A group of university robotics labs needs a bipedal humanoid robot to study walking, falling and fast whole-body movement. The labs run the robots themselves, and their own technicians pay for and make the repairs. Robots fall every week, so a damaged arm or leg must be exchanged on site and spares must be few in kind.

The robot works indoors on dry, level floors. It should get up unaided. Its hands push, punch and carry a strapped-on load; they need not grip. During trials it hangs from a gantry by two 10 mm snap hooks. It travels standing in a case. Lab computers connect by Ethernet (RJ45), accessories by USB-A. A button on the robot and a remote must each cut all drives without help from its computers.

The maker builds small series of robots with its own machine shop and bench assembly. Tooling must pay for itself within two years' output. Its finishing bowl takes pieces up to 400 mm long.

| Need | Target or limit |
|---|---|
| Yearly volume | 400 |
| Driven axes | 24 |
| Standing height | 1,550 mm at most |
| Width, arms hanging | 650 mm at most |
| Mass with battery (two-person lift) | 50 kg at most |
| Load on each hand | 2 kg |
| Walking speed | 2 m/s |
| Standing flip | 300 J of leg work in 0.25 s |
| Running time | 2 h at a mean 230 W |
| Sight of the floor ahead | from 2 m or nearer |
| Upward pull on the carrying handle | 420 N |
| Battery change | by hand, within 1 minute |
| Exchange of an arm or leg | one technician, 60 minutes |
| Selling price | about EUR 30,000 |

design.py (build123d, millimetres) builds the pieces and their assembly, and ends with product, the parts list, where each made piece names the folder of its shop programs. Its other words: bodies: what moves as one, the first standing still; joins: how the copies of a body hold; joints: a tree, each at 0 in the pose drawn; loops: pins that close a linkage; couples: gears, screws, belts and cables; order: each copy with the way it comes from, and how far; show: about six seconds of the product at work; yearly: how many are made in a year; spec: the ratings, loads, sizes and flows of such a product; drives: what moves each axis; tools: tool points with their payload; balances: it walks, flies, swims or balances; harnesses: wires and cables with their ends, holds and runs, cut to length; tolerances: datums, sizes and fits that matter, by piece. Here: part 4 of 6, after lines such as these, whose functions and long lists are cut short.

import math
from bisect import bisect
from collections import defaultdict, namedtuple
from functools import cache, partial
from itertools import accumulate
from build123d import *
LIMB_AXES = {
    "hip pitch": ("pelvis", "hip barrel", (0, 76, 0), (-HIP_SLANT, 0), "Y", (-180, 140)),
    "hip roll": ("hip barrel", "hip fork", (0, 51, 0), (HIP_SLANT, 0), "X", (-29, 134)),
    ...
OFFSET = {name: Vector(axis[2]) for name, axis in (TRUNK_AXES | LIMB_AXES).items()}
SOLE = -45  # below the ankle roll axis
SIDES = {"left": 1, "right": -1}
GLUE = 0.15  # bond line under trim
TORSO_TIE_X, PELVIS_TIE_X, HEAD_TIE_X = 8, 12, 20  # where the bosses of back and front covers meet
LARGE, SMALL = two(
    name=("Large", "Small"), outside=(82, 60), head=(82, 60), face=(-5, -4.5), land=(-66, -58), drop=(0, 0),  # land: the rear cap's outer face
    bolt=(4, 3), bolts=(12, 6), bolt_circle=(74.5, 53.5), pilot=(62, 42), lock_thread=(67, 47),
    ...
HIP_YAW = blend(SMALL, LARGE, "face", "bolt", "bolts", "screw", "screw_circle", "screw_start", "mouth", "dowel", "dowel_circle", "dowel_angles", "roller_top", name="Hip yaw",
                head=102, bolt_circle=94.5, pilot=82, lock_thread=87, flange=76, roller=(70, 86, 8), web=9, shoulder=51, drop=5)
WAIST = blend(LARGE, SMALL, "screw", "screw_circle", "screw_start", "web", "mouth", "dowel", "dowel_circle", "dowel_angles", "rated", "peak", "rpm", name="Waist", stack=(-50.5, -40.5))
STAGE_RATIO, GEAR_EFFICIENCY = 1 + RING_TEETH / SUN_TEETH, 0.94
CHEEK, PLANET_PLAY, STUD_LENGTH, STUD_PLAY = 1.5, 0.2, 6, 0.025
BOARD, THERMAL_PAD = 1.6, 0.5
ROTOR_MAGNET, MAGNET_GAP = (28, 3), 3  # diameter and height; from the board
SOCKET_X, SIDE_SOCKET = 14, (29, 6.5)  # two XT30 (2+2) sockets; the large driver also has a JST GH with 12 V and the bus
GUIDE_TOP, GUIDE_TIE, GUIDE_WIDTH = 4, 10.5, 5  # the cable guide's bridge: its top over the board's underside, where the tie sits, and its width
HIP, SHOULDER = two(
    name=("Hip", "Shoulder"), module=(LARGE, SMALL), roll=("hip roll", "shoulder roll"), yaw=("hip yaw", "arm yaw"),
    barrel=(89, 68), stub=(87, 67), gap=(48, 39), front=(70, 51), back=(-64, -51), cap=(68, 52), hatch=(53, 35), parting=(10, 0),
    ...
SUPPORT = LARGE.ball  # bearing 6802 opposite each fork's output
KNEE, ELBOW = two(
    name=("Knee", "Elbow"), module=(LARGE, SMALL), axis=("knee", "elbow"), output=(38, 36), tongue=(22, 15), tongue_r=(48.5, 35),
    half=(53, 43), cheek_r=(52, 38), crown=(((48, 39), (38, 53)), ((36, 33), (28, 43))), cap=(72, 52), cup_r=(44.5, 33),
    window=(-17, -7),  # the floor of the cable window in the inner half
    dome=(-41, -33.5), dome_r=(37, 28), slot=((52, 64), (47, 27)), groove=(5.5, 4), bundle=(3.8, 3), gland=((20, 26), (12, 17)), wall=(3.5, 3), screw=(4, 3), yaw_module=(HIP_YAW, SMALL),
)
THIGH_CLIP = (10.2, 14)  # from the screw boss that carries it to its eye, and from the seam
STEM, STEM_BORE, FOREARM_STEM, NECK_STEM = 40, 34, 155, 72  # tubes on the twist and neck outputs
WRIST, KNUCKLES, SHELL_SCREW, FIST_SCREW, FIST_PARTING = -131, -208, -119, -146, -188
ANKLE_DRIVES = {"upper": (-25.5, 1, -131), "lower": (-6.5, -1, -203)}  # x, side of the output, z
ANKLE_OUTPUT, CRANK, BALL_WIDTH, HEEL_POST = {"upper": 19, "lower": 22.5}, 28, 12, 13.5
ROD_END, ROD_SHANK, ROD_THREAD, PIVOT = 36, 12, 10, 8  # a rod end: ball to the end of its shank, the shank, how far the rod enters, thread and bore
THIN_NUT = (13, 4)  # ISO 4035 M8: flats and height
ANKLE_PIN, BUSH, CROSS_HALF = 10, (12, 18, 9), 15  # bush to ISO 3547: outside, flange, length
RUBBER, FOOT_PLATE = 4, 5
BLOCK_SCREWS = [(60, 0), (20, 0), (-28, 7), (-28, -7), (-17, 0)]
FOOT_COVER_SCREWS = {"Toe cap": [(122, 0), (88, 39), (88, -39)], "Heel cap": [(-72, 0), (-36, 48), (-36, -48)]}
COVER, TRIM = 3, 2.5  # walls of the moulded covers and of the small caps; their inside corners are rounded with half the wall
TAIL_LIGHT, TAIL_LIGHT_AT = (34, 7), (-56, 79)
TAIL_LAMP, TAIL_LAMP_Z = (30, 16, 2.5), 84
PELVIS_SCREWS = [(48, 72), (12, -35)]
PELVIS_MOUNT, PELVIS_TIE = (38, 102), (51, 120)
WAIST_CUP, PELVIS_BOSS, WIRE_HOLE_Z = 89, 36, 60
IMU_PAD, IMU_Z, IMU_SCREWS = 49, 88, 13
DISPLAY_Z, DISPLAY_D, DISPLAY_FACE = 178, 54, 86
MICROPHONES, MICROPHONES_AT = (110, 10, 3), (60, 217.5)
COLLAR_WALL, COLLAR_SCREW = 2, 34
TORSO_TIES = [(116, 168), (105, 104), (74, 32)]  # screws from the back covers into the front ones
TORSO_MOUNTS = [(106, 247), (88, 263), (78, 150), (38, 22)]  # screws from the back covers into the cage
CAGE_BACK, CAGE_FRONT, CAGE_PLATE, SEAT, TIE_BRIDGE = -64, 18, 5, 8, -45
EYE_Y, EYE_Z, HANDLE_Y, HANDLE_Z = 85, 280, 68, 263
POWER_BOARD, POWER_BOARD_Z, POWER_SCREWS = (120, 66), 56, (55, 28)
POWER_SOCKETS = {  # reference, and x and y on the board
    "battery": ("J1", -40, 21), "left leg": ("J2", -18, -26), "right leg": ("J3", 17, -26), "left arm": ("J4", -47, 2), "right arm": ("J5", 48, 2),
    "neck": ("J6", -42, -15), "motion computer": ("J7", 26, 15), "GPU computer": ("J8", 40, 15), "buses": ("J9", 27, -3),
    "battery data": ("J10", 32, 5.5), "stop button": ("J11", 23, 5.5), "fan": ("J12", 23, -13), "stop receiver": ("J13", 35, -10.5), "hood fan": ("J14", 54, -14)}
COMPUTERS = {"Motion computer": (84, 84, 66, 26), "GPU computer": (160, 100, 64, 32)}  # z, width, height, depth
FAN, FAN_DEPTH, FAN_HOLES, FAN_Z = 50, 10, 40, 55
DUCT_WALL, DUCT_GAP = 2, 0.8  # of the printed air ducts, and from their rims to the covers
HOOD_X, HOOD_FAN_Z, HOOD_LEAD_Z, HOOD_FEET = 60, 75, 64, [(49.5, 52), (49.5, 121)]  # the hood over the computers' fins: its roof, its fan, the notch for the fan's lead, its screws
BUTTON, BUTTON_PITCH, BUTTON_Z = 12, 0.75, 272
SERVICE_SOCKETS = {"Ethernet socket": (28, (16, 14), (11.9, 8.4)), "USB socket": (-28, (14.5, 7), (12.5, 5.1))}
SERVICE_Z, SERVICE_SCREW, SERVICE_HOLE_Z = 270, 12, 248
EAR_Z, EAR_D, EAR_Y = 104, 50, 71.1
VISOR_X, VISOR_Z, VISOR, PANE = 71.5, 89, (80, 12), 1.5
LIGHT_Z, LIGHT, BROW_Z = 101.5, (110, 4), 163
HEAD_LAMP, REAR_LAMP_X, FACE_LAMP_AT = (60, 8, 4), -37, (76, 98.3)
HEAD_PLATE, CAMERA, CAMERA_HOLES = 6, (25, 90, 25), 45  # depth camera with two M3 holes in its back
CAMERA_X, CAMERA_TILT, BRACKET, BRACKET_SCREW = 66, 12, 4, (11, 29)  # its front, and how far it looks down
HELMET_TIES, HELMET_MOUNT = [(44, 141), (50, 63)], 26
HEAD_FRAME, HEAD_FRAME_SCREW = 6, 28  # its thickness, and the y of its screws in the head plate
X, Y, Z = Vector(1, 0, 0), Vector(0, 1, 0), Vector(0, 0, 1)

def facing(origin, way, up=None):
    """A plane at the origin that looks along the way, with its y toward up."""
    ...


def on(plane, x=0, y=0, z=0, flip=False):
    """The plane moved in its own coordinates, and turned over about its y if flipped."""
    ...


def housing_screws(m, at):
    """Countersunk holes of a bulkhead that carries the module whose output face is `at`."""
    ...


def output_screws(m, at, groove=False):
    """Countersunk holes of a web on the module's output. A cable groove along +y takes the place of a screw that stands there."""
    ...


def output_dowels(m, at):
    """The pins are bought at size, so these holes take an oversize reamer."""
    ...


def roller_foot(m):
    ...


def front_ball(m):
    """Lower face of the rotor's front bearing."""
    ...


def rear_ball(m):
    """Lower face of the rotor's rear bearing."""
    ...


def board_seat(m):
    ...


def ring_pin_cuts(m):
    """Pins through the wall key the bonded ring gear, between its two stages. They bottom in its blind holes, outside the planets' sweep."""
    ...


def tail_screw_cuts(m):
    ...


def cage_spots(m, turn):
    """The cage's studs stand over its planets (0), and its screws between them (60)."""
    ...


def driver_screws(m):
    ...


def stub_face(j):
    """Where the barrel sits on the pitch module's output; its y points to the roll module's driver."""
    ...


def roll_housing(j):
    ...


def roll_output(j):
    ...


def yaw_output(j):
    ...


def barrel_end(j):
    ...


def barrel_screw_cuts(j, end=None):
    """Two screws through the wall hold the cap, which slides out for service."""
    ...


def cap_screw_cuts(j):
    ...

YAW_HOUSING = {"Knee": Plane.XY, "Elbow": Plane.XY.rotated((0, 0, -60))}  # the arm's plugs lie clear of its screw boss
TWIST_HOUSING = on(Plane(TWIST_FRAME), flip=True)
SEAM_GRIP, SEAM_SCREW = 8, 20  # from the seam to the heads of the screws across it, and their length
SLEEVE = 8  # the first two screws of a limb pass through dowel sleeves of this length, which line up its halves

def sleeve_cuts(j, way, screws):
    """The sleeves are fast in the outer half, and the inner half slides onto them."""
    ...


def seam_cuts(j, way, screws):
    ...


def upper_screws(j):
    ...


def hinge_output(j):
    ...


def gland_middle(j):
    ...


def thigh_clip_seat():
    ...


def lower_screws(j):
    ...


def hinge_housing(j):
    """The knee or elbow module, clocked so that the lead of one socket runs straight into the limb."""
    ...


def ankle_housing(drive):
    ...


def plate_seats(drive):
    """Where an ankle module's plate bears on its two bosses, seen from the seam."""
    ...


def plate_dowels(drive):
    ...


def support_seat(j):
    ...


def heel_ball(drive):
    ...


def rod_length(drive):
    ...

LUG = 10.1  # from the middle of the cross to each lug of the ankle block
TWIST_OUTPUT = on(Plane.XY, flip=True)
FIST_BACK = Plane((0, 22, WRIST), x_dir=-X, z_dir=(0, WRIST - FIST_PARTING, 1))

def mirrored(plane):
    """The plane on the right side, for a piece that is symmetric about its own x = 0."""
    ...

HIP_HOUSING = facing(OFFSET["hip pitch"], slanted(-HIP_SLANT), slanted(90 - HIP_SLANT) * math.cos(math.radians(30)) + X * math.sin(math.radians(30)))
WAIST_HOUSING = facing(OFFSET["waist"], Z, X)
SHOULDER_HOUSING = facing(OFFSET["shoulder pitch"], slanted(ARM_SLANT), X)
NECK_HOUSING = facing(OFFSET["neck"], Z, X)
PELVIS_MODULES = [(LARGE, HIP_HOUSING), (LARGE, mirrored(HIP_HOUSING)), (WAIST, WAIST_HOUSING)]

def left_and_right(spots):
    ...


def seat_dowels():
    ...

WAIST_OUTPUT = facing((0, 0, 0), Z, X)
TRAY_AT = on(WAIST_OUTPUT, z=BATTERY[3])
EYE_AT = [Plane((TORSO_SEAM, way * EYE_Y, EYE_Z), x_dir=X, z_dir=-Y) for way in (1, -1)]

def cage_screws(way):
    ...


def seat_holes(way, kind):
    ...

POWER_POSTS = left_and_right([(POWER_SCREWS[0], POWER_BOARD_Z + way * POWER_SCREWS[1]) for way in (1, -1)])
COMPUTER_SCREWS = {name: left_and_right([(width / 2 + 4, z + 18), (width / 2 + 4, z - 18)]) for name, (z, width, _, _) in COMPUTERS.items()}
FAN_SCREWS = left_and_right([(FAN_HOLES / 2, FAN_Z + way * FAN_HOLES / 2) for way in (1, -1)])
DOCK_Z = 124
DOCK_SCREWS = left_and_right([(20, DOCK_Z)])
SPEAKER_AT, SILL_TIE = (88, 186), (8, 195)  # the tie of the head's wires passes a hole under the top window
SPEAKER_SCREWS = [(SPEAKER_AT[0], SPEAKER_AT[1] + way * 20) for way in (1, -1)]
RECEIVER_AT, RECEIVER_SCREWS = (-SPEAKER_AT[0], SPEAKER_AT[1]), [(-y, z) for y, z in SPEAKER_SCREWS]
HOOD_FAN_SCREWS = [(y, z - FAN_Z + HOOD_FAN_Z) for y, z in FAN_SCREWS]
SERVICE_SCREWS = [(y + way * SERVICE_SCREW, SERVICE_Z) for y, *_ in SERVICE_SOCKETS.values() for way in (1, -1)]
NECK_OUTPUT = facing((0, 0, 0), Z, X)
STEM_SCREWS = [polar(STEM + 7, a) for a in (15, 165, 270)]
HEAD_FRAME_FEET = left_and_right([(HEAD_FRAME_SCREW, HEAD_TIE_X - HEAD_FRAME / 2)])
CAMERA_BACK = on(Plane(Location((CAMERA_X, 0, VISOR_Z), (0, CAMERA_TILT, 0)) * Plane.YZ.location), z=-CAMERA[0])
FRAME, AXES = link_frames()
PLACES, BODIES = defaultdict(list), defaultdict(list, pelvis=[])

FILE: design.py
JOINS, JOINTS, LOOPS, COUPLES, DRIVES, GROUPS = [], [], [], [], [], []
DRIVER = {}  # joint: its driver board, its cable guide, the plane of its output face, and its module's sizes


class Link:
    """A link on one side. What is drawn for the left side is mirrored for the right."""

    def __init__(self, name, side=""):
        self.body, self.right = name if name in FRAME else f"{side} {name}", side == "right"
        self.own = Plane(FRAME[self.body])

    def plane(self, plane):
        return Plane(FRAME[self.body] * (mirrored(plane) if self.right else plane).location)

    def point(self, point):
        return self.plane(Plane(Vector(point))).origin

    def way(self, direction):
        return (self.point(direction) - self.own.origin).normalized()


def add_hinge(name, before, after, at, axis, **more):
    JOINTS.append({"name": name, "type": "hinge", "on": before, "moves": after, "at": at, "axis": axis, **more})


def add_axes():
    for name, before, after, direction, travel in AXES:
        add_hinge(name, before, after, FRAME[after].position, Link(after).way(direction), range=travel)


# ================================================================ assembly
class Bench:
    """A sub-assembly and its steps."""

    def __init__(self, name):
        self.name, self.steps = name, []

    def step(self, names, way, travel):
        self.steps.append({"put": names, "from": way, "travel": travel} if self.steps else {"put": names})

    @staticmethod
    def place(piece, body, at):
        PLACES[piece].append(at.location)
        BODIES[body].append(f"{piece}-{len(PLACES[piece])}")
        return BODIES[body][-1]

    def put(self, piece, body, at, way=None, travel=120, **joins):
        """One copy, which comes down the z of `at` unless a way is given; the keywords are its joins."""
        name = self.place(piece, body, at)
        self.step([name], way or at.z_dir, travel)
        JOINS.extend([name, other, kind] for kind, other in joins.items())
        return name

    def fasten(self, piece, body, planes, travel=60):
        """Screws or pins that go in side by side."""
        names = [self.place(piece, body, at) for at in planes]
        self.step(names, planes[0].z_dir, travel)
        return names

    def bearing(self, piece, outer_body, inner_body, at, way):
        rings = [self.place(piece + " outer ring", outer_body, at), self.place(piece + " inner ring", inner_body, at)]
        self.step(rings, way, 60)
        return rings

    def fit(self, other, way, travel=120):
        """A sub-assembly that was built aside."""
        GROUPS.append({"group": other.name, "steps": other.steps})
        self.step(["@" + other.name], way, travel)


def heads(cuts, kind, link=None):
    return [link.plane(cut.at) if link else cut.at for cut in cuts if cut.kind == kind]


def screw_housing(bench, m, body, planes):
    bench.fasten({4: "Sunk screw M4x10, thread lock", 3: "Sunk screw M3x8, thread lock"}[m.bolt], body, planes)


def screw_output(bench, m, body, at, groove=False, dowels=True, travel=60, pin=None):
    if dowels:
        pins = bench.fasten(pin or f"Dowel pin {m.dowel}x8", body, [on(plane, z=-m.web - 4) for plane in heads(output_dowels(m, at), "ream")], travel)
        JOINS.extend([pin, next(name for name in BODIES[body] if name.startswith(m.name + " output carrier") and carrier_at(name, at)), "press"] for pin in pins)
    bench.fasten(f"Sunk screw M{m.screw}x{m.web + m.screw + 2}, thread lock", body, heads(output_screws(m, at, groove), "sunk"), travel)


def carrier_at(name, at):
    piece, _, number = name.rpartition("-")
    return (PLACES[piece][int(number) - 1].position - at.origin).length < 1


def build_module(m, joint, case_body, at, output_body, out, drive=None):
    """A joint module whose housing lies at `at` and whose output lies at `out`."""
    own, up, down = m.name + " ", at.z_dir, -at.z_dir
    size = "Large " if m.outside == LARGE.outside else "Small "
    head = size if m is WAIST else own
    rotor_body, stage_body, ball = joint + " rotor", joint + " first stage", "Ball bearing " + {15: "6802", 12: "6801"}[m.ball[0]]
    module, rotor, wall, output = (Bench(f"{joint} {part}") for part in ("module", "rotor set", "shield set", "output set"))

    housing = module.put(head + "housing", case_body, at)
    carrier = output.put(own + "output carrier", output_body, out)
    roller = output.bearing(head + "crossed roller", case_body, output_body, on(at, z=roller_foot(m)), down)
    if m is HIP_YAW:
        output.put("Hip yaw bearing nut", output_body, out, down)  # with thread lock
    tube = output.put(size + "cable tube", output_body, out := on(out, z=-m.drop), down, press=carrier)
    module.fit(output, up)
    module.put(head + "lock ring", case_body, at)  # with thread lock

    holes, at = [Plane(at.location * hole.at.location) for hole in (*ring_pin_cuts(m), *tail_screw_cuts(m))], on(at, z=-m.drop)
    module.put(size + "ring gear", case_body, at, down, glue=housing)
    second = module.put(size + "second planet stage", output_body, out, down, glue=carrier)
    module.fasten("Cap screw M{}x{}, thread lock".format(*m.cage_screw), output_body, [on(out, x, y, m.second_stage[1] + PLANET_PLAY, True) for x, y in cage_spots(m, 60)])
    for hole in holes[:m.ring_pins]:
        module.put(f"Dowel pin 3x{m.ring_pin}", case_body, on(hole, z=-m.ring_pin), travel=20, press=housing)
    first = module.put(size + "first planet stage", stage_body, at, down)

    # Both bearings are pressed onto the loose shaft by their inner rings, with an anvil under its other end.
    shaft = rotor.put(size + "rotor shaft", rotor_body, at)
    rear = rotor.bearing(ball, case_body, rotor_body, on(at, z=rear_ball(m)), down)
    magnets = rotor.put((own if m is WAIST else size) + "motor rotor", rotor_body, at, glue=shaft)
    shield = wall.put(size + "bearing shield", case_body, at, glue=housing)
    front = wall.bearing(ball, case_body, rotor_body, on(at, z=front_ball(m)), down)
    rotor.fit(wall, up)
    sun = rotor.put(size + "sun gear", rotor_body, at, glue=shaft)
    module.fit(rotor, down)
    stator = module.put((own if m is WAIST else size) + "motor stator", case_body, at, down, glue=housing)
    module.put(size + "rear cap", case_body, at, down, glue=rear[0])
    for hole in holes[m.ring_pins:]:
        module.fasten("Sunk screw M2x6, thread lock", case_body, [hole], 20)

    module.put(size + "rotor encoder magnet", rotor_body, at, down, glue=shaft)
    steady = module.bearing(size + "tube bearing", rotor_body, output_body, on(at, z=board_seat(m) + MAGNET_GAP), down)
    module.put(size + "code disc", output_body, out, down, glue=tube)
    module.put(size + "thermal pad", case_body, on(at, z=board_seat(m)), down)
    seat = on(at, z=board_seat(m), flip=True)
    board = module.put(size + "driver board", case_body, seat, solder=stator)
    module.fasten("Cap screw M2x6, nylon patch", case_body, [on(seat, -x, y, BOARD) for x, y in driver_screws(m)])
    guide = module.put(size + "cable guide", case_body, seat, glue=board)

    JOINS.extend([a, b, "press"] for a, b in ((front[0], shield), (front[1], shaft), (rear[1], shaft),
                                              (roller[0], housing), (roller[1], carrier), (steady[0], shaft), (steady[1], tube)))
    axis = next(hinge["axis"] for hinge in JOINTS if hinge["name"] == joint) * (1 if any(h["name"] == joint and h["on"] == case_body for h in JOINTS) else -1)
    for body, slower, gears in ((stage_body, joint, [first, second]), (rotor_body, stage_body, [sun, first])):
        add_hinge(body, case_body, body, at.origin, axis)
        COUPLES.append({"follows": body, "drive": slower, "ratio": STAGE_RATIO, "between": gears, "unit": True})
    DRIVES.append({"joint": joint, "by": [stator, magnets], "rated": m.rated, "peak": m.peak, "speed": 6 * m.rpm, **(drive or {})})
    DRIVER[joint] = board, guide, at, m
    return module


def build_barrel(robot, j, side):
    """The barrel on its pitch output, with the roll module inside."""
    name = j.name.lower()
    barrel, fork = Link(name + " barrel", side), Link(name + " fork", side)
    centre = Location(OFFSET[j.roll])
    stub, at, end = (barrel.plane(Plane(centre * plane.location)) for plane in (stub_face(j), roll_housing(j), barrel_end(j)))
    own = Plane(barrel.point(OFFSET[j.roll]), x_dir=barrel.own.x_dir, z_dir=barrel.own.z_dir * (-1 if barrel.right and j is HIP else 1))
    piece = "Hip barrel" if j is HIP else f"{side.capitalize()} shoulder barrel"
    casting = robot.put(piece, barrel.body, own, stub.z_dir)
    screw_output(robot, j.module, barrel.body, stub, travel=130)

    def set_tie_post():
        behind, length = j.tie_post
        robot.put(j.name + " tie sleeve", barrel.body, foot := on(stub, 0, behind, j.module.web))
        robot.fasten(f"Cap screw M3x{length + 4}, nylon patch", barrel.body, [on(foot, z=length)], 100)

    if j is SHOULDER:
        set_tie_post()
    robot.fit(build_module(j.module, f"{side} {j.roll}", barrel.body, at, fork.body, fork.plane(roll_output(j))), -at.z_dir)
    screw_housing(robot, j.module, barrel.body, heads(housing_screws(j.module, at), "sunk"))
    if j is HIP:
        set_tie_post()
    cap = Bench(f"{side} {name} barrel cap set")
    lid = cap.put(j.name + " barrel cap", barrel.body, end)
    support = cap.bearing("Ball bearing 6802", barrel.body, fork.body, on(end, z=-SUPPORT[2]), end.z_dir)
    JOINS.append([support[0], lid, "press"])
    robot.fit(cap, end.z_dir, 40)
    for hole in barrel_screw_cuts(j, end):
        robot.fasten("Sunk screw M2x6, thread lock", barrel.body, [hole.at], 15)
    robot.put(piece + " hatch", barrel.body, own, stub.z_dir, 60, glue=casting)


def pitch_output(j, side):
    return Link(j.name.lower() + " barrel", side).plane(Plane(Location(OFFSET[j.roll]) * stub_face(j).location))


def build_ankle_drive(side, drive):
    """A calf module on its plate, with crank and push rod. Gives the bench and the seat of the nut at the heel."""
    shin, foot, name = Link("shin", side), Link("foot", side), f"{side} {drive} crank"
    at, heel, length = shin.plane(ankle_housing(drive)), foot.point(heel_ball(drive)), rod_length(drive)

    def turned_by(angle):
        return Plane(at.location * Rot(0, 0, angle))

    def slack(angle):
        return (on(turned_by(angle), 0, CRANK, 6 + BALL_WIDTH / 2).origin - heel).length - length

    low, high = -70, 70
    while high - low > 1e-6:
        middle = (low + high) / 2
        low, high = (middle, high) if slack(low) * slack(middle) > 0 else (low, middle)
    out, rod_body = turned_by(low), f"{side} {drive} rod"
    balls = [on(out, 0, CRANK, 6 + BALL_WIDTH / 2), facing(heel, foot.way(Y * ANKLE_DRIVES[drive][1]))]
    along = (balls[0].origin - heel).normalized()
    add_hinge(name, shin.body, name, at.origin, at.z_dir)
    JOINTS.append({"name": rod_body, "type": "ball", "on": name, "moves": rod_body, "at": balls[0].origin, "axis": along})
    LOOPS.append({"between": [rod_body, foot.body], "at": heel, "axis": along, "type": "ball"})

    bench, arm, rod = Bench(f"{side} {drive} ankle drive"), Bench(name + " set"), Bench(rod_body + " set")
    own, other = (f"{side} ankle {axis}" for axis in (("pitch", "roll") if drive == "upper" else ("roll", "pitch")))
    share = 2 if drive == "upper" else 2 * abs(heel_ball(drive).Y) / CRANK  # both rods work on each axis
    rating = {"joint": own, "with": other, "rated": share * SMALL.rated, "peak": share * SMALL.peak}
    bench.fit(build_module(SMALL, name, shin.body, turned_by(180 * (drive == "upper")), name, out, rating), None)
    bench.put("Ankle motor plate", shin.body, at)
    screw_housing(bench, SMALL, shin.body, heads(housing_screws(SMALL, at), "sunk"))
    arm.put("Crank stud", name, on(out, 0, CRANK), -out.z_dir, 30, press=arm.put("Ankle crank", name, out))
    bench.fit(arm, at.z_dir)
    screw_output(bench, SMALL, name, out)
    rod.put(("Long" if drive == "upper" else "Short") + " push rod", rod_body, facing(heel + along * length / 2, along))
    for ball, body, way in zip(balls, (name, foot.body), (along, -along)):
        rod.put("Thin nut M8, thread lock", rod_body, facing(ball.origin - way * (ROD_END + THIN_NUT[1]), way, ball.z_dir), travel=30)
        rod.step([rod.place("Rod end", rod_body, facing(ball.origin, way, ball.z_dir)), rod.place("Rod end ball", body, ball)], way, 30)
    bench.fit(rod, at.z_dir, 40)
    bench.fasten("Thin nut M8, thread lock", name, [on(balls[0], z=BALL_WIDTH / 2)])
    return bench, on(balls[1], z=BALL_WIDTH / 2)


def build_foot(side):
    foot, cross, bench = Link("foot", side), Link("ankle cross", side), Bench(side + " foot set")
    own, under = foot.own, on(Plane(foot.own.origin, x_dir=foot.own.x_dir, z_dir=-foot.own.z_dir), z=-SOLE - RUBBER)
    lugs = bench.put("Ankle block", foot.body, Plane(own.origin, x_dir=own.x_dir, z_dir=-own.y_dir))
    for way in (1, -1):
        name = bench.put("Flanged bush", foot.body, facing(own.origin + own.x_dir * way * LUG, -own.x_dir * way), press=lugs)
        bench.steps[-1] = {"put": [name], "path": [-own.x_dir * way * (BUSH[2] - 0.9), own.z_dir * 40]}
    plate = bench.put("Foot plate", foot.body, own, under.z_dir)
    bench.fasten("Sunk screw M4x12, thread lock", foot.body, [on(under, x, y) for x, y in BLOCK_SCREWS])
    bench.put("Instep", foot.body, own, glue=plate)
    spider = bench.put("Ankle cross", cross.body, facing(cross.own.origin, cross.own.x_dir, cross.own.z_dir), own.z_dir, 60)
    bench.put("Ankle roll pin", cross.body, facing(own.origin + own.x_dir * 20, -own.x_dir), press=spider)
    bench.put("Ankle pitch pin", cross.body, facing(cross.own.origin - cross.own.y_dir * 32.5, cross.own.y_dir), press=spider)
    for cover in ("Toe cap", "Heel cap"):
        bench.put(cover, foot.body, own)
    bench.fasten("Tapping screw 2.9x9.5", foot.body, [on(under, x, y, -3) for spots in FOOT_COVER_SCREWS.values() for x, y in spots])
    bench.put("Sole", foot.body, own, under.z_dir, glue=plate)
    return bench


def build_limb(j, fork_sizes, side):
    """A leg or an arm, from the lower link up to the fork."""
    leg, m, hand = j is KNEE, j.module, side.capitalize()
    upper, lower = (Link(name, side) for name in LIMB_AXES[j.axis][:2])
    fork = Link(fork_sizes.name.lower() + " fork", side)
    upper_name, lower_name = (f"{hand} {name}" for name in LIMB_AXES[j.axis][:2])
    limb, lid = Bench(f"{side} {'leg' if leg else 'arm'}"), Bench(lower.body + " inner set")
    outward, at = lower.way(Y), lower.plane(hinge_housing(j))
    seam_screw = f"Cap screw M{j.screw}x{SEAM_SCREW}, nylon patch"

    def line_up(link, shell, screws):
        sleeves = limb.fasten(f"Dowel sleeve {j.screw + 2}x{SLEEVE}", link.body, heads(sleeve_cuts(j, 1, screws), "ream", link), 20)
        JOINS.extend([sleeve, shell, "press"] for sleeve in sleeves)

    shells = {"upper": limb.put(lower_name + " outer half", lower.body, lower.own), "lower": lid.put(lower_name + " inner half", lower.body, lower.own)}
    line_up(lower, shells["upper"], lower_screws(j))
    limb.fit(build_module(m, f"{side} {j.axis}", lower.body, at, upper.body, upper.plane(hinge_output(j))), -outward)
    screw_housing(limb, m, lower.body, heads(housing_screws(m, at), "sunk"))
    support = lid.bearing("Ball bearing 6802", lower.body, upper.body, lower.plane(on(support_seat(j), z=-SUPPORT[2])), -outward)
    JOINS.append([support[0], shells["lower"], "press"])
    heel_nuts = []
    if leg:
        for (drive, (_, way, _)), bench in zip(ANKLE_DRIVES.items(), (limb, lid)):
            unit, heel_nut = build_ankle_drive(side, drive)
            heel_nuts.append(heel_nut)
            pins = bench.fasten("Dowel pin 4x8", lower.body, [on(hole, z=-4.7) for hole in heads(plate_dowels(drive), "ream", lower)])
            JOINS.extend([pin, shells[drive], "press"] for pin in pins)
            bench.put("Flanged bush", lower.body, lower.plane(facing(OFFSET["ankle pitch"] + Y * way * (CROSS_HALF + 9), -Y * way)), travel=20, press=shells[drive])
            bench.fit(unit, -outward * way)
            bench.fasten("Cap screw M4x10, nylon patch", lower.body, [lower.plane(on(seat, z=-1 - SMALL.face)) for seat in plate_seats(drive)])
        limb.fit(build_foot(side), -outward)
    else:
        forearm = Link("forearm", side)
        limb.fit(build_module(SMALL, side + " forearm twist", lower.body, lower.plane(TWIST_HOUSING), forearm.body, forearm.plane(TWIST_OUTPUT)), -outward)
    limb.fit(lid, -outward)
    limb.fasten(seam_screw, lower.body, heads(seam_cuts(j, -1, lower_screws(j)), "hole", lower))
    if leg:
        limb.put("Heel pin", side + " foot", on(heel_nuts[0], z=-HEEL_POST - BALL_WIDTH))
        for seat in heel_nuts:
            limb.fasten("Thin nut M8, thread lock", side + " foot", [seat])
    else:
        screw_housing(limb, SMALL, lower.body, heads(housing_screws(SMALL, TWIST_HOUSING), "sunk", lower))
        build_forearm(limb, side)

    shell = Bench(upper.body + " outer set")
    outer = shell.put(upper_name + " outer half", upper.body, upper.own)
    shell.put(j.name + " groove cover", upper.body, upper.plane(hinge_output(j)), -outward, glue=outer)
    if leg:
        shell.put("Thigh clip", upper.body, upper.plane(thigh_clip_seat()), -outward, glue=outer)
    limb.fit(shell, outward)
    screw_output(limb, m, upper.body, upper.plane(hinge_output(j)), groove=True)
    limb.put(j.name + " cheek cap", upper.body, upper.plane(facing(OFFSET[j.axis] + Y * j.half, Y)), glue=outer)
    limb.fit(build_module(j.yaw_module, f"{side} {fork_sizes.yaw}", upper.body, upper.plane(YAW_HOUSING[j.name]), fork.body, fork.plane(yaw_output(fork_sizes))), -outward)
    line_up(upper, outer, upper_screws(j))
    half = Bench(upper.body + " inner set")  # the bare shell is warmed for its trunnion, and they come off together
    inner = half.put(upper_name + " inner half", upper.body, upper.own)
    half.put(j.name + " trunnion cap", upper.body, upper.plane(facing(OFFSET[j.axis] - Y * j.half, -Y)), press=inner)
    limb.fit(half, -outward)
    limb.fasten(seam_screw, upper.body, heads(seam_cuts(j, -1, upper_screws(j)), "hole", upper))
    screw_housing(limb, j.yaw_module, upper.body, heads(housing_screws(j.yaw_module, YAW_HOUSING[j.name]), "sunk", upper))
    limb.put(f"{hand} {fork_sizes.name.lower()} fork", fork.body, fork.own)
    screw_output(limb, j.yaw_module, fork.body, fork.plane(yaw_output(fork_sizes)), travel=140)
    return limb


def build_forearm(arm, side):
    forearm = Link("forearm", side)
    out, own = forearm.plane(TWIST_OUTPUT), forearm.own
    stem = arm.put("Forearm stem", forearm.body, on(own, flip=True))
    screw_output(arm, SMALL, forearm.body, out, dowels=False, travel=FOREARM_STEM + 20)
    arm.put("Forearm shell", forearm.body, own, out.z_dir, FOREARM_STEM + 20, glue=stem)
    arm.fasten("Cap screw M3x8, nylon patch", forearm.body, [forearm.plane(facing((STEM / 2, 0, SHELL_SCREW), X))])
    fist = arm.put(side.capitalize() + " fist", forearm.body, own, out.z_dir, 50)
    for way in (1, -1):
        arm.fasten("Cap screw M3x8, nylon patch", forearm.body, [forearm.plane(facing((way * 24, 0, FIST_SCREW), X * way))])
    arm.put("Fist plate", forearm.body, forearm.plane(on(FIST_BACK, z=0.05)), travel=30, glue=fist)


def hang_limb(robot, j, fork_sizes, side):
    """The limb's fork goes over the barrel and is screwed to the roll output."""
    fork = Link(fork_sizes.name.lower() + " fork", side)
    robot.fit(build_limb(j, fork_sizes, side), fork.way(-Z), 110)
    casting = f"{side.capitalize()} {fork_sizes.name.lower()} fork-1"
    screw_output(robot, fork_sizes.module, fork.body, fork.plane(roll_output(fork_sizes)), pin=fork_sizes.name + " pull dowel")
    front, back = fork.plane(facing(X * fork_sizes.front, X, -Z)), fork.plane(facing(X * fork_sizes.back, -X))
    caps = {fork_sizes.name + " trunnion cap": on(back, z=-fork_sizes.lid)} | ({} if fork_sizes is HIP else {"Shoulder cheek cap": front})
    for cap, at in caps.items():
        robot.put(cap, fork.body, at, travel=40)
        robot.fasten("Sunk screw M3x8, thread lock", fork.body, [on(at, *screw.at.origin) for screw in cap_screw_cuts(fork_sizes)], 30)
    if fork_sizes is HIP:
        robot.put("Hip cheek cap", fork.body, back, travel=30, glue=casting)
        robot.put("Hip patch", fork.body, on(front, z=GLUE), travel=30, glue=casting)


def build_pelvis(robot):
    pelvis = Link("pelvis")
    own, ahead = pelvis.own, pelvis.own.x_dir
    robot.put("Pelvis frame half", "pelvis", Plane(own.origin, x_dir=-ahead, z_dir=own.z_dir))
    for side in SIDES:
        robot.fit(build_module(LARGE, side + " hip pitch", "pelvis", Link("pelvis", side).plane(HIP_HOUSING), side + " hip barrel", pitch_output(HIP, side)), ahead)
    robot.fit(build_module(WAIST, "waist", "pelvis", pelvis.plane(WAIST_HOUSING), "torso", Link("torso").plane(WAIST_OUTPUT)), ahead)
    robot.put("Pelvis frame half", "pelvis", own, ahead)
    for way in (1, -1):
        robot.fasten("Cap screw M4x16, nylon patch", "pelvis", [pelvis.plane(facing((way * SEAM_GRIP, way * y, z), X * way)) for y, z in PELVIS_SCREWS])
    for m, at in PELVIS_MODULES:
        screw_housing(robot, m, "pelvis", heads(housing_screws(m, at), "sunk", pelvis))
    pad = pelvis.plane(facing((IMU_PAD, 0, IMU_Z), X, Z))
    robot.put("Inertial unit", "pelvis", pad)
    robot.fasten("Cap screw M3x8, nylon patch", "pelvis", [on(pad, way * IMU_SCREWS, 0, 3) for way in (1, -1)])
    robot.put("Tail lamp", "pelvis", *across(pelvis, -IMU_PAD, -1, [(0, TAIL_LAMP_Z)]), glue="Pelvis frame half-1")


def across(link, x, way, spots):
    """Planes at (x, y, z) that look forward (1) or back (-1)."""
    return [link.plane(facing((x, y, z), X * way, Z)) for y, z in spots]


def tie_on(robot, bench, link, ties, tip, frame=0):
    """Sets the inserts in each front cover, puts the covers on and screws them from behind, through the frame if one lies between."""
    for cover, spots in ties.items():
        inserts = bench.fasten("Threaded insert", link.body, across(link, tip, -1, left_and_right(spots)), 45)
        JOINS.extend([insert, cover, "press"] for insert in inserts)  # melted in and held by their knurls
    robot.fit(bench, link.own.x_dir, 150)
    robot.fasten(f"Cap screw M3x{16 if frame else 8}, nylon patch", link.body, across(link, tip - frame - COVER, -1, left_and_right(sum(ties.values(), []))), 120)


def build_cage(robot):
    torso = Link("torso")
    ahead, front, back = torso.own.x_dir, CAGE_FRONT + CAGE_PLATE, CAGE_BACK - CAGE_PLATE
    robot.put("Cage base", "torso", torso.plane(WAIST_OUTPUT))
    screw_output(robot, WAIST, "torso", torso.plane(WAIST_OUTPUT))
    robot.put("Cable bush", "torso", torso.plane(WAIST_OUTPUT), glue="Cage base-1")
    robot.put("Front frame", "torso", *across(torso, CAGE_FRONT, 1, [(0, 0)]))
    robot.fasten("Spacer sleeve", "torso", across(torso, CAGE_FRONT, -1, POWER_POSTS))
    robot.put("Power board", "torso", *across(torso, CAGE_FRONT - 5, -1, [(0, POWER_BOARD_Z)]))
    robot.fasten("Cap screw M3x12, nylon patch", "torso", across(torso, CAGE_FRONT - 5 - BOARD, -1, POWER_POSTS))
    robot.put("Battery dock", "torso", *across(torso, CAGE_FRONT, -1, [(0, DOCK_Z)]))
    robot.fasten("Cap screw M3x8, nylon patch", "torso", across(torso, CAGE_FRONT - 3, -1, DOCK_SCREWS))
    robot.put("Battery tray", "torso", torso.plane(TRAY_AT), -ahead)
    seats = [(side + " shoulder pitch", "Shoulder seat", Link("torso", side).plane(SHOULDER_HOUSING), side + " shoulder barrel", pitch_output(SHOULDER, side)) for side in SIDES]
    for joint, piece, at, body, out in (*seats, ("neck", "Neck deck", torso.plane(NECK_HOUSING), "head", Link("head").plane(NECK_OUTPUT))):
        seat = Bench(joint + " drive")
        seat.fit(build_module(SMALL, joint, "torso", at, body, out), None)
        plate = seat.put(piece, "torso", at)
        for hole in seat_dowels() * (joint != "neck"):
            seat.put("Dowel pin 5x10", "torso", Plane(at.location * on(hole.at, z=-5.5).location), travel=20, press=plate)
        screw_housing(seat, SMALL, "torso", heads(housing_screws(SMALL, at), "sunk"))
        robot.fit(seat, -ahead)
    for at in EYE_AT:
        robot.put("Eye block", "torso", torso.plane(at), torso.own.z_dir)
    robot.fasten("Sunk screw M4x10, thread lock", "torso", across(torso, front, 1, cage_screws(1)))
    robot.fasten("Sunk screw M4x12, thread lock", "torso", across(torso, front, 1, seat_holes(1, "tap")))
    robot.put("Back frame", "torso", *across(torso, CAGE_BACK, -1, [(0, 0)]))
    robot.fasten("Sunk screw M4x10, thread lock", "torso", across(torso, back, -1, cage_screws(-1)))
    robot.fasten("Sunk screw M4x12, thread lock", "torso", across(torso, back, -1, seat_holes(-1, "tap")))
    robot.put("Fan", "torso", *across(torso, back, -1, [(0, FAN_Z)]))
    robot.put("Exhaust duct", "torso", torso.own, -ahead)
    robot.fasten("Cap screw M3x20, nylon patch", "torso", across(torso, back - FAN_DEPTH - DUCT_WALL, -1, FAN_SCREWS))
    robot.put("Power button", "torso", *across(torso, back, -1, [(0, BUTTON_Z)]))
    robot.put("Panel nut", "torso", *across(torso, CAGE_BACK, 1, [(0, BUTTON_Z)]))
    robot.steps[-1] = {"put": robot.steps[-1]["put"], "path": [ahead * 6, torso.own.y_dir * 55, torso.own.z_dir * 50]}
    for name, (y, *_) in SERVICE_SOCKETS.items():
        robot.put(name, "torso", *across(torso, back, -1, [(y, SERVICE_Z)]))
    robot.fasten("Cap screw M3x8, nylon patch", "torso", across(torso, back - 3, -1, SERVICE_SCREWS))
    for name, (z, *_) in COMPUTERS.items():
        robot.put(name, "torso", *across(torso, front, 1, [(0, z)]))
        robot.fasten("Cap screw M3x8, nylon patch", "torso", across(torso, front + 3, 1, COMPUTER_SCREWS[name]))
    robot.put("Stop receiver", "torso", *across(torso, front, 1, [RECEIVER_AT]))
    robot.put("Speaker", "torso", *across(torso, front, 1, [SPEAKER_AT]))
    robot.put("Cooling hood", "torso", torso.own, ahead)
    robot.fasten("Cap screw M3x8, nylon patch", "torso", across(torso, front + 3, 1, [*SPEAKER_SCREWS, *RECEIVER_SCREWS, *left_and_right(HOOD_FEET)]))
    robot.put("Fan", "torso", *across(torso, HOOD_X, 1, [(0, HOOD_FAN_Z)]))
    robot.fasten("Tapping screw 2.9x16", "torso", across(torso, HOOD_X + FAN_DEPTH, 1, HOOD_FAN_SCREWS))

def build_head(robot):
    torso, head = Link("torso"), Link("head")
    own, ahead, out, deck = head.own, head.own.x_dir, head.plane(NECK_OUTPUT), NECK_STEM + HEAD_PLATE
    robot.put("Neck collar", "torso", torso.own)
    robot.fasten("Cap screw M3x8, nylon patch", "torso", [torso.plane(on(NECK_HOUSING, way * COLLAR_SCREW, 0, COVER - 1)) for way in (1, -1)], 90)
    robot.put("Neck stem", "head", out)
    screw_output(robot, SMALL, "head", out, dowels=False, travel=100)
    skull = Bench("skull")
    plate = skull.put("Head plate", "head", out)
    skull.put("Head frame", "head", *across(head, HEAD_TIE_X - HEAD_FRAME, 1, [(0, 0)]), out.z_dir)
    skull.fasten("Cap screw M3x12, nylon patch", "head", [on(out, x, y, NECK_STEM, True) for x, y in HEAD_FRAME_FEET])
    robot.fit(skull, out.z_dir)
    robot.fasten("Cap screw M3x12, nylon patch", "head", [on(out, x, y, deck) for x, y in STEM_SCREWS])
    robot.put("Head lamp", "head", on(out, 0, REAR_LAMP_X, deck), glue=plate)
    robot.put("Camera bracket", "head", own)
    robot.fasten("Cap screw M3x8, nylon patch", "head", [on(out, x, y, deck + BRACKET) for x, y in left_and_right([BRACKET_SCREW])])
    robot.put("Depth camera", "head", head.plane(CAMERA_BACK))
    robot.fasten("Cap screw M3x8, nylon patch", "head", [head.plane(on(CAMERA_BACK, way * CAMERA_HOLES / 2, 0, -BRACKET, True)) for way in (1, -1)], 30)
    robot.put("Helmet", "head", own, -ahead)
    robot.fasten("Cap screw M3x8, nylon patch", "head", across(head, -44 - COVER, -1, left_and_right([(HELMET_MOUNT, NECK_STEM + HEAD_PLATE / 2)])))
    face = Bench("face")
    mask = face.put("Face mask", "head", own)
    guard = face.put("Jaw guard", "head", own, -ahead, glue=mask)
    face.put("Visor window", "head", *across(head, VISOR_X, 1, [(0, VISOR_Z)]), glue=mask)
    face.put("Light strip", "head", own, ahead, glue=mask)
    face.put("Head lamp", "head", on(out, 0, *FACE_LAMP_AT), -ahead, glue=mask)
    face.put("Brow window", "head", *across(head, 52, 1, [(0, BROW_Z)]), glue=mask)
    tie_on(robot, face, head, {mask: HELMET_TIES[:1], guard: HELMET_TIES[1:]}, HEAD_TIE_X, HEAD_FRAME)
    for side, way in SIDES.items():
        robot.put(side.capitalize() + " side light", "head", own, -ahead, 60, glue="Helmet-1")
        robot.put("Ear cap", "head", head.plane(facing((0, way * EAR_Y, EAR_Z), Y * way)), travel=20, glue=guard)


def fit_covers(robot):
    torso, pelvis = Link("torso"), Link("pelvis")
    own, ahead, frame = torso.own, torso.own.x_dir, CAGE_BACK - CAGE_PLATE
    for cover, mounts in (("Loin cover", TORSO_MOUNTS[3:]), ("Back cover", TORSO_MOUNTS[:3])):
        robot.put(cover, "torso", own, -ahead)
        robot.fasten("Cap screw M3x8, nylon patch", "torso", across(torso, frame - COVER, -1, left_and_right(mounts)))
    robot.put("Handle", "torso", on(own, z=HANDLE_Z), -ahead)
    robot.fasten("Cap screw M6x16, nylon patch", "torso", across(torso, CAGE_BACK, 1, left_and_right([(HANDLE_Y, HANDLE_Z)])), 110)
    lower, upper, apron = Bench("belly"), Bench("chest"), Bench("pelvis front")
    belly, chest = lower.put("Belly cover", "torso", own), upper.put("Chest cover", "torso", own)
    upper.put("Microphone array", "torso", *across(torso, MICROPHONES_AT[0], -1, [(0, MICROPHONES_AT[1])]), glue=chest)
    tie_on(robot, lower, torso, {belly: TORSO_TIES[2:]}, TORSO_TIE_X)
    tie_on(robot, upper, torso, {chest: TORSO_TIES[:2]}, TORSO_TIE_X)
    robot.put("Display", "torso", *across(torso, DISPLAY_FACE, 1, [(0, DISPLAY_Z)]), glue=chest)
    robot.put("Orange panel", "torso", own, ahead, glue=belly)
    for side in SIDES:
        robot.put(side.capitalize() + " shoulder pad", "torso", own, ahead, glue=chest)
    battery = Bench("battery")
    pack = battery.put("Battery pack", "torso", own)
    battery.put("Battery latch", "torso", own, glue=pack, snap="Back frame-1")
    battery.put("Battery door", "torso", own, -ahead, 40, glue=pack)
    robot.fit(battery, -ahead, 150)
    seat = robot.put("Pelvis back cover", "pelvis", pelvis.own, -pelvis.own.x_dir)
    robot.put("Tail light", "pelvis", *across(pelvis, TAIL_LIGHT_AT[0], -1, [(0, TAIL_LIGHT_AT[1])]), glue=seat)
    robot.fasten("Cap screw M3x8, nylon patch", "pelvis", across(pelvis, -PELVIS_BOSS - COVER, -1, left_and_right([PELVIS_MOUNT])))
    tie_on(robot, apron, pelvis, {apron.put("Pelvis front cover", "pelvis", pelvis.own): [PELVIS_TIE]}, PELVIS_TIE_X)


def build_robot():
    robot = Bench("robot")
    add_axes()
    build_pelvis(robot)
    build_cage(robot)
    limbs = [(j, side) for j in (HIP, SHOULDER) for side in SIDES]
    for j, side in limbs:
        build_barrel(robot, j, side)
    build_head(robot)
    fit_covers(robot)
    for j, side in limbs:
        hang_limb(robot, KNEE if j is HIP else ELBOW, j, side)
    return [*GROUPS, *robot.steps]


ORDER = build_robot()


# ================================================================ wiring
# Rails: the pack, switched on and off by its own button and with a soft start, gives 46.8 V through its dock and a slow 30 A fuse to the power board.
#   Both computers take that through a diode, a buffer and 2 A fuses. The drives' rail passes two switches in series. They are on only while
#   the motion computer feeds the watchdog, the stop button on the back is shut, and the stop receiver hears the remote with its button up.
#   Each leg has a slow 15 A fuse in clips, XT30 plugs and two AWG20 wires a pole, soldered into one cup. Each arm has 6.3 A and AWG20, the neck 2 A.
#   A flip takes 300 J in 0.25 s, or 1.9 kW with the losses. Each driver keeps its supply current under the share that the motion computer gives it:
#   for a second, 30 A a leg (the XT30's peak) and 60 A in all (the dock's, and 6 C). The rail then sags to 41 V and gives 2.4 kW.
#   Full torque is thus had to a third of full speed. The amps below are the mean of a run.
#   12 V feeds the fans and the stop receiver; the waist's and a hip's driver give 12 V to inertial unit and tail lamp. The GPU computer gives 5 V to camera,
#   head lamps, display, microphones and the USB socket, and drives the speaker; the motion computer has the radio and the Ethernet socket.
# Each motor, its thermistor and its two encoders sit on their module's driver board; the modules have no brakes.
#   When its supply falls away, each driver shorts the windings through its three lower transistors, which a capacitor on the board keeps on.
#   Supply and CAN run from driver to driver down each limb: fine-stranded single wires, and a twisted pair without a jacket. They pass the hollow
#   shafts loose, fill under half of each bore, lie straight in the middle of each range, and are held on both sides of each joint.
#   At the ends of the ranges they twist 2,200 degrees a metre at most; AWG20 bears 2,500.
# Buses, each with 120 ohms at both ends: 1 waist, inertial unit and left leg; 2 right leg; 3 left arm and neck; 4 right arm and pack.
# USB and Ethernet run in screened cables with a twisted pair for each lane; the screen of a USB cable lies on its ground pin.
HARNESSES = []
TORSO, PELVIS = Link("torso"), Link("pelvis")
LEG_WIRE, ARM_WIRE = (2, 10), (1, 4)  # wires a pole, amps
CAN_PAIR = {"kind": "2x0.13 twisted pair, flex PTFE for torsion", "d": 1.7}
USB_CABLE = {"kind": "4x0.05 screened flex cable, one twisted pair of 90 ohm", "d": 2.2}
ETHERNET_CABLE = {"kind": "4x0.05 screened flex cable, two twisted pairs of 100 ohm", "d": 2.6}


class Port:
    """The back of a module. Its sockets are 1 and -1, as they lie on the left side."""

    def __init__(self, joint):
        self.board, self.guide, self.at, self.module = DRIVER[joint]
        self.hand = -1 if joint.startswith("right") else 1

    def socket(self, way, on_bench=False):
        """on_bench: it is plugged before the module goes into its shell."""
        end = {"board": self.board, "ref": "J2" if way * self.hand > 0 else "J1", "fitted_in_place": True, "keyed": "both sockets are wired alike"}
        return end | {"after": self.board} if on_bench else end

    def over(self, x, y, height):
        return on(self.at, x * self.hand, y, board_seat(self.module) - BOARD - height).origin

    def side_socket(self):
        return {"board": self.board, "ref": "J3", "fitted_in_place": True, "after": self.board}

    def tie(self, height=4.3):
        return {"tie": self.guide, "at": self.over(0, GUIDE_TIE, height), "along": self.at.y_dir, "after": self.guide}

    def tube(self):
        return [self.over(0, 3, 2), self.over(0, 0, -5), on(self.at, z=-6).origin]

    def through(self, way):
        """From a socket round to the tie, and on through the cable tube to the output's mouth."""
        return [self.over(SOCKET_X / 2 * way, self.module.socket_mouth + 18, 5), self.tie(), *self.tube()]


def power_socket(name):
    return {"board": "Power board-1", "ref": POWER_SOCKETS[name][0], "keyed": "by length and label"}


def behind(name, x=-20):
    _, across, up = POWER_SOCKETS[name]
    return TORSO.point((x, -across, POWER_BOARD_Z + up))


def unit_end(copy, by, at, out, row, link=TORSO):
    return {"on": copy + "-1", "by": by, "at": link.point(at), "out": link.way(out), "row": link.way(row), "fitted_in_place": True}


def led(link, *points):
    return [link.point(point) for point in points]


def stuck(copy, link, at, along):
    return {"by": "tape", "on": copy + "-1", "at": link.point(at), "along": link.way(along)}


def cores(a, b, *rows, first=1):
    """Wires from pin to pin; each row is net, size and colour, amps."""
    return [[net, f"{a}.{pin}", f"{b}.{pin}", wire, amps] for pin, (net, wire, amps) in enumerate(rows, first)]


def supply(a, b, count, amps, branch=None):
    """`branch` names the net on the power board."""
    first = f"+48V_{branch.upper().replace(' ', '_')}>" if branch else ""
    return cores(a, b, (first + "+48V", "AWG20 flex PTFE red", amps / count), ("GND", "AWG20 flex PTFE black", amps / count)) * count


def data_cable(kind, nets, first=1, a="a", b="b"):
    """Its cores lie on the same pins at both ends, from the first one on."""
    colours = iter(("yellow", "green", "white", "blue"))
    return {**kind, "from": a, "to": b, "cores": [[net, str(pin), str(pin), {"+": "red", "G": "black"}.get(net[0]) or next(colours), 0.4 if net[0] in "+G" else 0.05]
                                                  for pin, net in enumerate(nets, first)]}


def can_pair(a="a", b="b", number=None):
    """`number` names the bus on the power board."""
    return data_cable(CAN_PAIR, [f"CAN{line}{number}>" * bool(number) + "CAN" + line for line in "HL"], 3, a, b)


def bus(count, amps, branch=None, number=None):
    return [*supply("a", "b", count, amps, branch), can_pair(number=number)]


USB, ETHERNET = [data_cable(USB_CABLE, ("+5V", "D-", "D+", "GND"))], [data_cable(ETHERNET_CABLE, ("TX+", "TX-", "RX+", "RX-"))]


def thin(*nets, first=1):
    return cores("a", "b", *((net, "AWG28 PTFE " + {"+": "red", "G": "black"}.get(net[0], "white"), 0.4 if net[0] in "+G" else 0.05) for net in nets), first=first)


def add_cable(name, after, a, b, wires, *way):
    """A harness of two ends; the way lists the points along which it is led, and its holds. Wires that run with a data cable lie loose."""
    lengths, holds = iter(CUT_LENGTHS[name.removeprefix("left ").removeprefix("right ")]), {}
    via = ["a", next(lengths)]
    for stop in way:
        if isinstance(stop, dict):
            holds[hold := f"hold {len(holds) + 1}"] = stop
        via += [hold, next(lengths)] if isinstance(stop, dict) else [stop]
    cables, singles = ([wire for wire in wires if isinstance(wire, kind)] for kind in (dict, list))
    run = {"via": [*via, "b"]} | ({} if cables else {"cover": "twisted"})
    HARNESSES.append({"name": name.capitalize(), "after": after, "ends": {"a": a, "b": b}, "holds": holds, "runs": [run], "wires": singles, "cables": cables})


def wire_limb(j, top, side):
    leg, name, hand = j is KNEE, top.name.lower(), side.capitalize()
    pitch, roll, yaw, hinge = (Port(f"{side} {axis}") for axis in (name + " pitch", top.roll, top.yaw, j.axis))
    barrel, fork, upper, lower = (Link(link, side) for link in (name + " barrel", name + " fork", *LIMB_AXES[j.axis][:2]))
    wires, axis, rim = bus(*(LEG_WIRE if leg else ARM_WIRE)), OFFSET[j.axis], j.module.outside / 2 + 2.5

    sleeve = f"{top.name} tie sleeve-{1 + barrel.right}"
    slack, at, along, tail = ((((-4, 6, 2), (-17, 7.5, 10), (-30, 10, 12)), (-35.4, 12, 0), -Z, (-30, 16, -13)) if leg else
                              (((4, 9, 0), (11, 22, 6), (0, 27, 8), (-12, 22, 3)), (-18.4, 36, 0), Y, (-24, 50, 4)))
    way = [*led(barrel, *slack), {"tie": sleeve, "after": sleeve, "at": barrel.point(at), "along": barrel.way(along)}, barrel.point(tail)]
    add_cable(f"{side} {top.roll}", sleeve if leg else f"@{side} {top.roll} module", pitch.socket(1, leg), roll.socket(1, not leg), wires, *pitch.through(1), *way)

    # The limb parts from the trunk at a plug pair in the fork's front cheek.
    start, pair, down = ((55, 0, -5), (57, 0, -30), [(53, 0, -56), (36, 0, -65), (21, 0, -70)]) if leg else ((42, 0, 2), (45.5, 0, -12), [(43, 1, -30), (37, 2, -40), (27, 6, -51), (8, 12, -56)])
    plug, socket = (unit_end(f"{hand} {name} fork", "XT30 2+2" if leg else "Micro-Fit 1x4", pair, out, Y, fork) | {"after": f"@{side} {'leg' if leg else 'arm'}"} for out in (Z, -Z))
    add_cable(f"{side} {name} lead", f"@{side} {top.roll} module", roll.socket(-1, not leg), plug | {"mates": f"{hand} {top.yaw}.a"}, wires, *roll.through(-1), fork.point(start))
    add_cable(f"{side} {top.yaw}", f"{hand} {name} fork-1", socket, yaw.socket(1, True), wires, *led(fork, *down), *reversed(yaw.through(1)))

    out, middle = hinge_output(j), gland_middle(j)
    entry, grip, turn = (upper.point(on(out, 0, r, z).origin) for r, z in ((j.cup_r, middle.Z), (middle.Y, middle.Z), (6, 1)))
    gland = {"by": f"{j.name} groove cover-{1 + upper.right}", "at": grip, "along": upper.way(-Z)}
    way = [upper.point((6, 29, -65))]
    if leg:
        clip = {"by": f"Thigh clip-{1 + upper.right}", "at": upper.point(on(thigh_clip_seat(), y=THIGH_CLIP[0]).origin), "along": upper.way(-Z)}
        way = [upper.point((-15, 28, -72)), clip, upper.point((-27, 36, -168))]
    add_cable(f"{side} {j.axis}", f"@{side} {top.yaw} module", yaw.socket(-1, True), hinge.socket(1, True), wires, *way, entry, gland, turn, *reversed(hinge.through(1)))

    window = led(lower, (0, j.dome + 8.5, 6 - rim), (0, -j.tongue - 1, -rim), (0, 10 - j.tongue, -rim - 7))
    if not leg:
        twist = Port(side + " forearm twist")
        return add_cable(side + " forearm twist", f"@{side} forearm twist module", hinge.socket(-1), twist.socket(1, True), wires, *window, twist.over(8, 8, 30), twist.over(14, 24, 12))
    high, low = (Port(f"{side} {drive} crank") for drive in ANKLE_DRIVES)
    add_cable(side + " upper ankle", f"@{side} shin inner set", hinge.socket(-1, True), high.socket(1, True), bus(LEG_WIRE[0], 5), *window, *led(lower, (4, -20, -80), (8, -36, -104)))
    add_cable(side + " lower ankle", f"@{side} shin inner set", high.socket(-1, True), low.socket(1, True), bus(LEG_WIRE[0], 2.5),
              *led(lower, (4, -40, -156), (-16, -38, -168), (-42, -22, -168), (-38, 20, -174), (-34, 36, -183)))


def wire_waist():
    """Only the two legs' wires pass the waist."""
    waist, left, right = (Port(joint) for joint in ("waist", "left hip pitch", "right hip pitch"))
    feeds = {"left": "left leg", "right": "right leg"}
    runs = [*([end, behind(name, -44), TORSO.point((-58, -POWER_SOCKETS[name][1] / 2, 24)), "top"] for end, name in feeds.items()),
            ["top", *led(TORSO, (-20, 0, 20), (-4, 0, 14)), *reversed(waist.tube()), "foot"],
            ["foot", waist.through(1)[0], "waist"], ["foot", waist.over(0, 24, 14), right.over(-14, 30, 4), "hip"]]
    HARNESSES.append({
        "name": "Waist", "after": "Power board-1",
        "ends": {**{end: power_socket(name) | {"fitted_in_place": True} for end, name in feeds.items()}, "waist": waist.socket(1, True), "hip": right.socket(-1, True)},
        "holds": {"top": {"tie": "Cage base-1", "at": TORSO.point((TIE_BRIDGE, 0, 16.6)), "along": TORSO.way(X)}, "foot": waist.tie(5)},
        "runs": [[start, length, *rest] for (start, *rest), length in zip(runs, CUT_LENGTHS["waist"])],
        "wires": [*supply("left", "waist", *LEG_WIRE, "left leg"), *supply("right", "hip", *LEG_WIRE, "right leg")],
        "cables": [can_pair("left", "waist", 1), can_pair("right", "hip", 2)]})
    add_cable("hip pitch", "@waist module", waist.socket(-1), left.socket(-1), bus(*LEG_WIRE), waist.over(-12, 30, 12), left.over(-14, 30, 4))
    add_cable("inertial unit", "Inertial unit-1", waist.side_socket(), unit_end("Inertial unit", "JST GH 4", (IMU_PAD + 5, 0, IMU_Z - 11), -Z, Y, PELVIS),
              [*thin("+12V", "GND"), can_pair()], *led(PELVIS, (18, 27, 61), (34, 14, 61), (44, 0, WIRE_HOLE_Z), (53, 0, 64)))
